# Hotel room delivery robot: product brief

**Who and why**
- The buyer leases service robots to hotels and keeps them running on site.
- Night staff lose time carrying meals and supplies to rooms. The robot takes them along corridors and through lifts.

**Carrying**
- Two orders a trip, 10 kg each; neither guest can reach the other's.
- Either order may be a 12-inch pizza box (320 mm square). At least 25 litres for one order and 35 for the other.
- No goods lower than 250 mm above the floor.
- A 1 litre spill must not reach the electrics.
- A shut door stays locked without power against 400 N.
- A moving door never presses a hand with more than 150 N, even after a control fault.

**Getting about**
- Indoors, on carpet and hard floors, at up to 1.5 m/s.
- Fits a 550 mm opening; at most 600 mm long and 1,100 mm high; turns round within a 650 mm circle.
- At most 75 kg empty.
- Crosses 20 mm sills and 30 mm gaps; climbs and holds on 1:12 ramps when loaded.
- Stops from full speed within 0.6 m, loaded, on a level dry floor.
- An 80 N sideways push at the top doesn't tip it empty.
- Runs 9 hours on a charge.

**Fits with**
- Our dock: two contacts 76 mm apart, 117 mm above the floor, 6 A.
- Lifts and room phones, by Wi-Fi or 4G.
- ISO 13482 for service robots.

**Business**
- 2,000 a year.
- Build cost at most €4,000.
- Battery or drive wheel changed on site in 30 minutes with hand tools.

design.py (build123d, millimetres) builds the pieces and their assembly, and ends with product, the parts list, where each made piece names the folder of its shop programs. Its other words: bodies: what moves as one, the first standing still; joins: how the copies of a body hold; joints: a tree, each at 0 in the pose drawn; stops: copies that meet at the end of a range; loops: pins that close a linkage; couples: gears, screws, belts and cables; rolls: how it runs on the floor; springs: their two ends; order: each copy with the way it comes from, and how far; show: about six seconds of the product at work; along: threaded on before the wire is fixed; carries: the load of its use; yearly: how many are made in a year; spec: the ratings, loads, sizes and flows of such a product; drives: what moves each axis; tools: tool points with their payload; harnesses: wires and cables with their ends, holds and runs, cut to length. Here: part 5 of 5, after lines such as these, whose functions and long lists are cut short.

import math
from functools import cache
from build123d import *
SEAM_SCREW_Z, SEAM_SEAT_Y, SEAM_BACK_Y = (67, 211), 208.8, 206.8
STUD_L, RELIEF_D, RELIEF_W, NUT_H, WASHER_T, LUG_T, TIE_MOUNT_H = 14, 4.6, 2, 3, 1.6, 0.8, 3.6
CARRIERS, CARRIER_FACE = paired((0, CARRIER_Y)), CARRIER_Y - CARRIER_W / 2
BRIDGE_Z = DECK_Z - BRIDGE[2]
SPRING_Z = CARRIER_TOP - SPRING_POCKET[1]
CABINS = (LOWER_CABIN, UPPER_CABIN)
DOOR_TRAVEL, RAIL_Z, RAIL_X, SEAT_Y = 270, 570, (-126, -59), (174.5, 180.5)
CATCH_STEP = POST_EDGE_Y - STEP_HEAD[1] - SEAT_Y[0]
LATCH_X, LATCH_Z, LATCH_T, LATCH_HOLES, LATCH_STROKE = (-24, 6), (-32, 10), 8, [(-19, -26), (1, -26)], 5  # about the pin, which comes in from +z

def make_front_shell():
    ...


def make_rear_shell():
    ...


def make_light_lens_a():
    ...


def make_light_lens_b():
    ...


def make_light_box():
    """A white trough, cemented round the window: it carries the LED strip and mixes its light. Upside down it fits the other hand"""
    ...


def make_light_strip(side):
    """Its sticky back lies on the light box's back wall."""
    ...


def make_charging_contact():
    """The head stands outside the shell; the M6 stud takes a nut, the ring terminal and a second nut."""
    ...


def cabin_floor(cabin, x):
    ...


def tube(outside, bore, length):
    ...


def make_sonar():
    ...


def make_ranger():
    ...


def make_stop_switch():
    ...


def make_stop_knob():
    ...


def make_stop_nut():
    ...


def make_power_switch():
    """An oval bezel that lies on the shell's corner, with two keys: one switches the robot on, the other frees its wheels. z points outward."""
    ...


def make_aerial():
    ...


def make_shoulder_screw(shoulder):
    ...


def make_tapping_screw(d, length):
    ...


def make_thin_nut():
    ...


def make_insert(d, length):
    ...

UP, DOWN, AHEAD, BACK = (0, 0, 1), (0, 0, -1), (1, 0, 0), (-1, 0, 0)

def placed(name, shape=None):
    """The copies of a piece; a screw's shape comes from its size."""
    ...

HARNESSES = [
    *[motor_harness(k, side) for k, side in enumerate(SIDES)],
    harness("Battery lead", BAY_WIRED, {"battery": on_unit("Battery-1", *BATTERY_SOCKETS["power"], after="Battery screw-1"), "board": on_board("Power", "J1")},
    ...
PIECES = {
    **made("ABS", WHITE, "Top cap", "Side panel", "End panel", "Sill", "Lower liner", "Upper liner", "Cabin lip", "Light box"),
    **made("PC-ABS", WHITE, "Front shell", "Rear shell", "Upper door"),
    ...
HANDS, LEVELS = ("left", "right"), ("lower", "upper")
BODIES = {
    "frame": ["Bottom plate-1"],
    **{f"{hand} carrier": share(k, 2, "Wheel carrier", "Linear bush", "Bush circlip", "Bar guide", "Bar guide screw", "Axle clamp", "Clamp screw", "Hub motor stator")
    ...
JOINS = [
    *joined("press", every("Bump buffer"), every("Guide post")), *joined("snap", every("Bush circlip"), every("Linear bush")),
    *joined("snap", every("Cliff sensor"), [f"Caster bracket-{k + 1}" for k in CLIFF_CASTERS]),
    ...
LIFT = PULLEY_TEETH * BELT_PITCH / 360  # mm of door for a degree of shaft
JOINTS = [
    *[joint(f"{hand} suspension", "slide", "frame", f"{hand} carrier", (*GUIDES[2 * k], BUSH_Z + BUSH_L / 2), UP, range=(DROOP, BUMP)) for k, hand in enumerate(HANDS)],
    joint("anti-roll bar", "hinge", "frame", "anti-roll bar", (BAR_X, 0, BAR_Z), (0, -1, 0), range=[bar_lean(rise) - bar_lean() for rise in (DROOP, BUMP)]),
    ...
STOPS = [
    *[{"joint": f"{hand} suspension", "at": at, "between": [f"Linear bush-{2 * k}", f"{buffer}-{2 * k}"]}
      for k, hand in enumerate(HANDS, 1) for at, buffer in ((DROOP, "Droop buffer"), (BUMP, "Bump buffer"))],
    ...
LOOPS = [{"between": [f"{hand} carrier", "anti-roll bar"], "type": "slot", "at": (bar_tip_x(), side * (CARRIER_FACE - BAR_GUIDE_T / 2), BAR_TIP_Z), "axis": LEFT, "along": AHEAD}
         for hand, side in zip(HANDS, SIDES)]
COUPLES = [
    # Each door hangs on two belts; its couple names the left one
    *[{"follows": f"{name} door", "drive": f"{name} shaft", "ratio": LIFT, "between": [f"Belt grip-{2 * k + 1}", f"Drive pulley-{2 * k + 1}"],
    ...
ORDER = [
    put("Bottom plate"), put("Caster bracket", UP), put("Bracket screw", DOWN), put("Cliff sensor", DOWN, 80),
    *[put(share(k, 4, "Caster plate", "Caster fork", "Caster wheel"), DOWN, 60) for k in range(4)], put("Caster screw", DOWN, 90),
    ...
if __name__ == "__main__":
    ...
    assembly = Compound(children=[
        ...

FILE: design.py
        *placed("Aerial", make_aerial()),  # Aerial
        *placed("Front shell", make_front_shell()),  # Front shell
        *placed("Rear shell", make_rear_shell()),  # Rear shell
        *placed("Light lens A", make_light_lens_a()),  # Light lens A
        *placed("Light lens B", make_light_lens_b()),  # Light lens B
        *placed("Light box", make_light_box()),  # Light box
        *placed("LED strip A", make_light_strip(1)),  # LED strip A
        *placed("LED strip B", make_light_strip(-1)),  # LED strip B
        *placed("Sonar", make_sonar()),  # Sonar
        *placed("Charging contact", make_charging_contact()),  # Charging contact
        *placed("Contact washer", tube(12, 6.4, WASHER_T)),  # Contact washer
        *placed("Contact nut", make_thin_nut()),  # Contact nut
        *placed("Range sensor", make_ranger()),  # Range sensor
        *placed("Stop switch", make_stop_switch()),  # Stop switch
        *placed("Stop button", make_stop_knob()),  # Stop button
        *placed("Stop switch nut", make_stop_nut()),  # Stop switch nut
        *placed("Power switch", make_power_switch()),  # Power switch
        *placed("Grip screw", make_tapping_screw(2.9, 9.5)),  # Grip screw
        *placed("Cap insert", make_insert(5, 8)),  # Cap insert
        *placed("Seam screw", make_shoulder_screw(SEAM_SEAT_Y - SEAM_BACK_Y)),  # Seam screw
        *placed("Panel stud", make_shoulder_screw(CATCH_STEP)),  # Panel stud
        *placed("Bracket screw"),  # Bracket screw
        *placed("Caster screw"),  # Caster screw
        *placed("Tray screw"),  # Tray screw
        *placed("Battery screw"),  # Battery screw
        *placed("Strap screw"),  # Strap screw
        *placed("Driver screw"),  # Driver screw
        *placed("Fan screw"),  # Fan screw
        *placed("Clamp screw"),  # Clamp screw
        *placed("Guide screw"),  # Guide screw
        *placed("Bar clamp screw"),  # Bar clamp screw
        *placed("Bridge screw"),  # Bridge screw
        *placed("Spigot screw"),  # Spigot screw
        *placed("Plate screw"),  # Plate screw
        *placed("Deck screw"),  # Deck screw
        *placed("Pillar screw"),  # Pillar screw
        *placed("Body screw"),  # Body screw
        *placed("Strip screw"),  # Strip screw
        *placed("Scanner screw"),  # Scanner screw
        *placed("Riser screw"),  # Riser screw
        *placed("Speaker screw"),  # Speaker screw
        *placed("Hanger screw"),  # Hanger screw
        *placed("Computer screw"),  # Computer screw
        *placed("Board screw"),  # Board screw
        *placed("Camera screw"),  # Camera screw
        *placed("Camera bracket screw"),  # Camera bracket screw
        *placed("Shell bracket screw"),  # Shell bracket screw
        *placed("Post screw"),  # Post screw
        *placed("Shelf screw"),  # Shelf screw
        *placed("Liner screw"),  # Liner screw
        *placed("Back screw"),  # Back screw
        *placed("Sill screw"),  # Sill screw
        *placed("Rail screw"),  # Rail screw
        *placed("Bumper screw"),  # Bumper screw
        *placed("Switch screw"),  # Switch screw
        *placed("Latch screw"),  # Latch screw
        *placed("Jamb screw"),  # Jamb screw
        *placed("Idler screw"),  # Idler screw
        *placed("Motor screw"),  # Motor screw
        *placed("Mount screw"),  # Mount screw
        *placed("Pedestal screw"),  # Pedestal screw
        *placed("Door screw"),  # Door screw
        *placed("Carriage screw"),  # Carriage screw
        *placed("Cap screw"),  # Cap screw
        *placed("Shell screw"),  # Shell screw
        *placed("Slot screw"),  # Slot screw
        *placed("Panel screw"),  # Panel screw
        *placed("End panel screw"),  # End panel screw
        *placed("Band screw"),  # Band screw
    ])

product = {
    "name": "Hotel room delivery robot",
    "yearly": 2000,
    "pieces": PIECES, "bodies": BODIES, "joins": JOINS, "joints": JOINTS, "stops": STOPS, "loops": LOOPS, "couples": COUPLES, "order": ORDER, "harnesses": HARNESSES,
    "springs": [{"copy": f"Suspension spring-{k}", "from": [f"{HANDS[y < 0]} carrier", (x, y, SPRING_Z)], "to": ["frame", (x, y, BRIDGE_Z)]} for k, (x, y) in enumerate(CARRIERS, 1)],
    "rolls": {"along": AHEAD, "wheels": [*[[f"{hand} wheel", f"Tyre-{k}"] for k, hand in enumerate(HANDS, 1)], *[[f"caster wheel {k}", f"Caster wheel-{k}"] for k in (1, 2, 3, 4)]]},
    "drives": [
        *[{"joint": f"{hand} wheel", "by": [f"Hub motor stator-{k}", f"Hub motor rotor-{k}"], "rated": 8, "peak": 20, "speed": 1131, "brake": True} for k, hand in enumerate(HANDS, 1)],
        # The clutch slips at 84 N on the door, so a hand frees an open door without power. The door board reverses a door that meets 30 N, either way,
        # and creeps over the last 25 mm. The brake is the self-locking worm
        *[{"joint": f"{name} shaft", "by": [f"Door motor-{k}", f"Door motor hub-{k}"], "rated": 0.8, "peak": 0.8, "speed": 780, "brake": True} for k, name in enumerate(LEVELS, 1)],
        # A latch is fed for the half second in which its door starts; the closing door latches by itself.
        *[{"joint": f"{name} latch", "by": [f"Door latch-{k}", f"Latch bolt-{k}"], "rated": 1, "peak": 2, "speed": 100} for k, name in enumerate(LEVELS, 1)],
    ],
    "tools": [{"on": f"{name.title()} liner-1", "at": (0, 0, cabin_floor(cabin, 0)), "payload_kg": 10} for name, cabin in zip(LEVELS, CABINS)],
    "carries": [{"on": [f"{name.title()} liner-1"], "newtons": 100} for name in LEVELS],
    "show": [{"light": True, "seconds": 0.3}, {"move": {"roll": 500, "left suspension": 0}, "seconds": 2},
             *[{"move": {f"{name} {part}": to}, "seconds": seconds} for name, way in (("upper", -1), ("lower", 1))
               for part, to, seconds in (("latch", LATCH_STROKE, 0.1), ("shaft", way * DOOR_TRAVEL / LIFT, 2.1), ("shaft", 0, 2.1), ("latch", 0, 0.1))],
             {"move": {"roll": 0}, "seconds": 2}],
    # The length is without the charging contacts and the stop button; volts and the mean watts are estimates
    "spec": {"size": [490, 420, 975], "grams": 63000, "volts": 25.6, "watts": 65, "run_hours": 9},
}
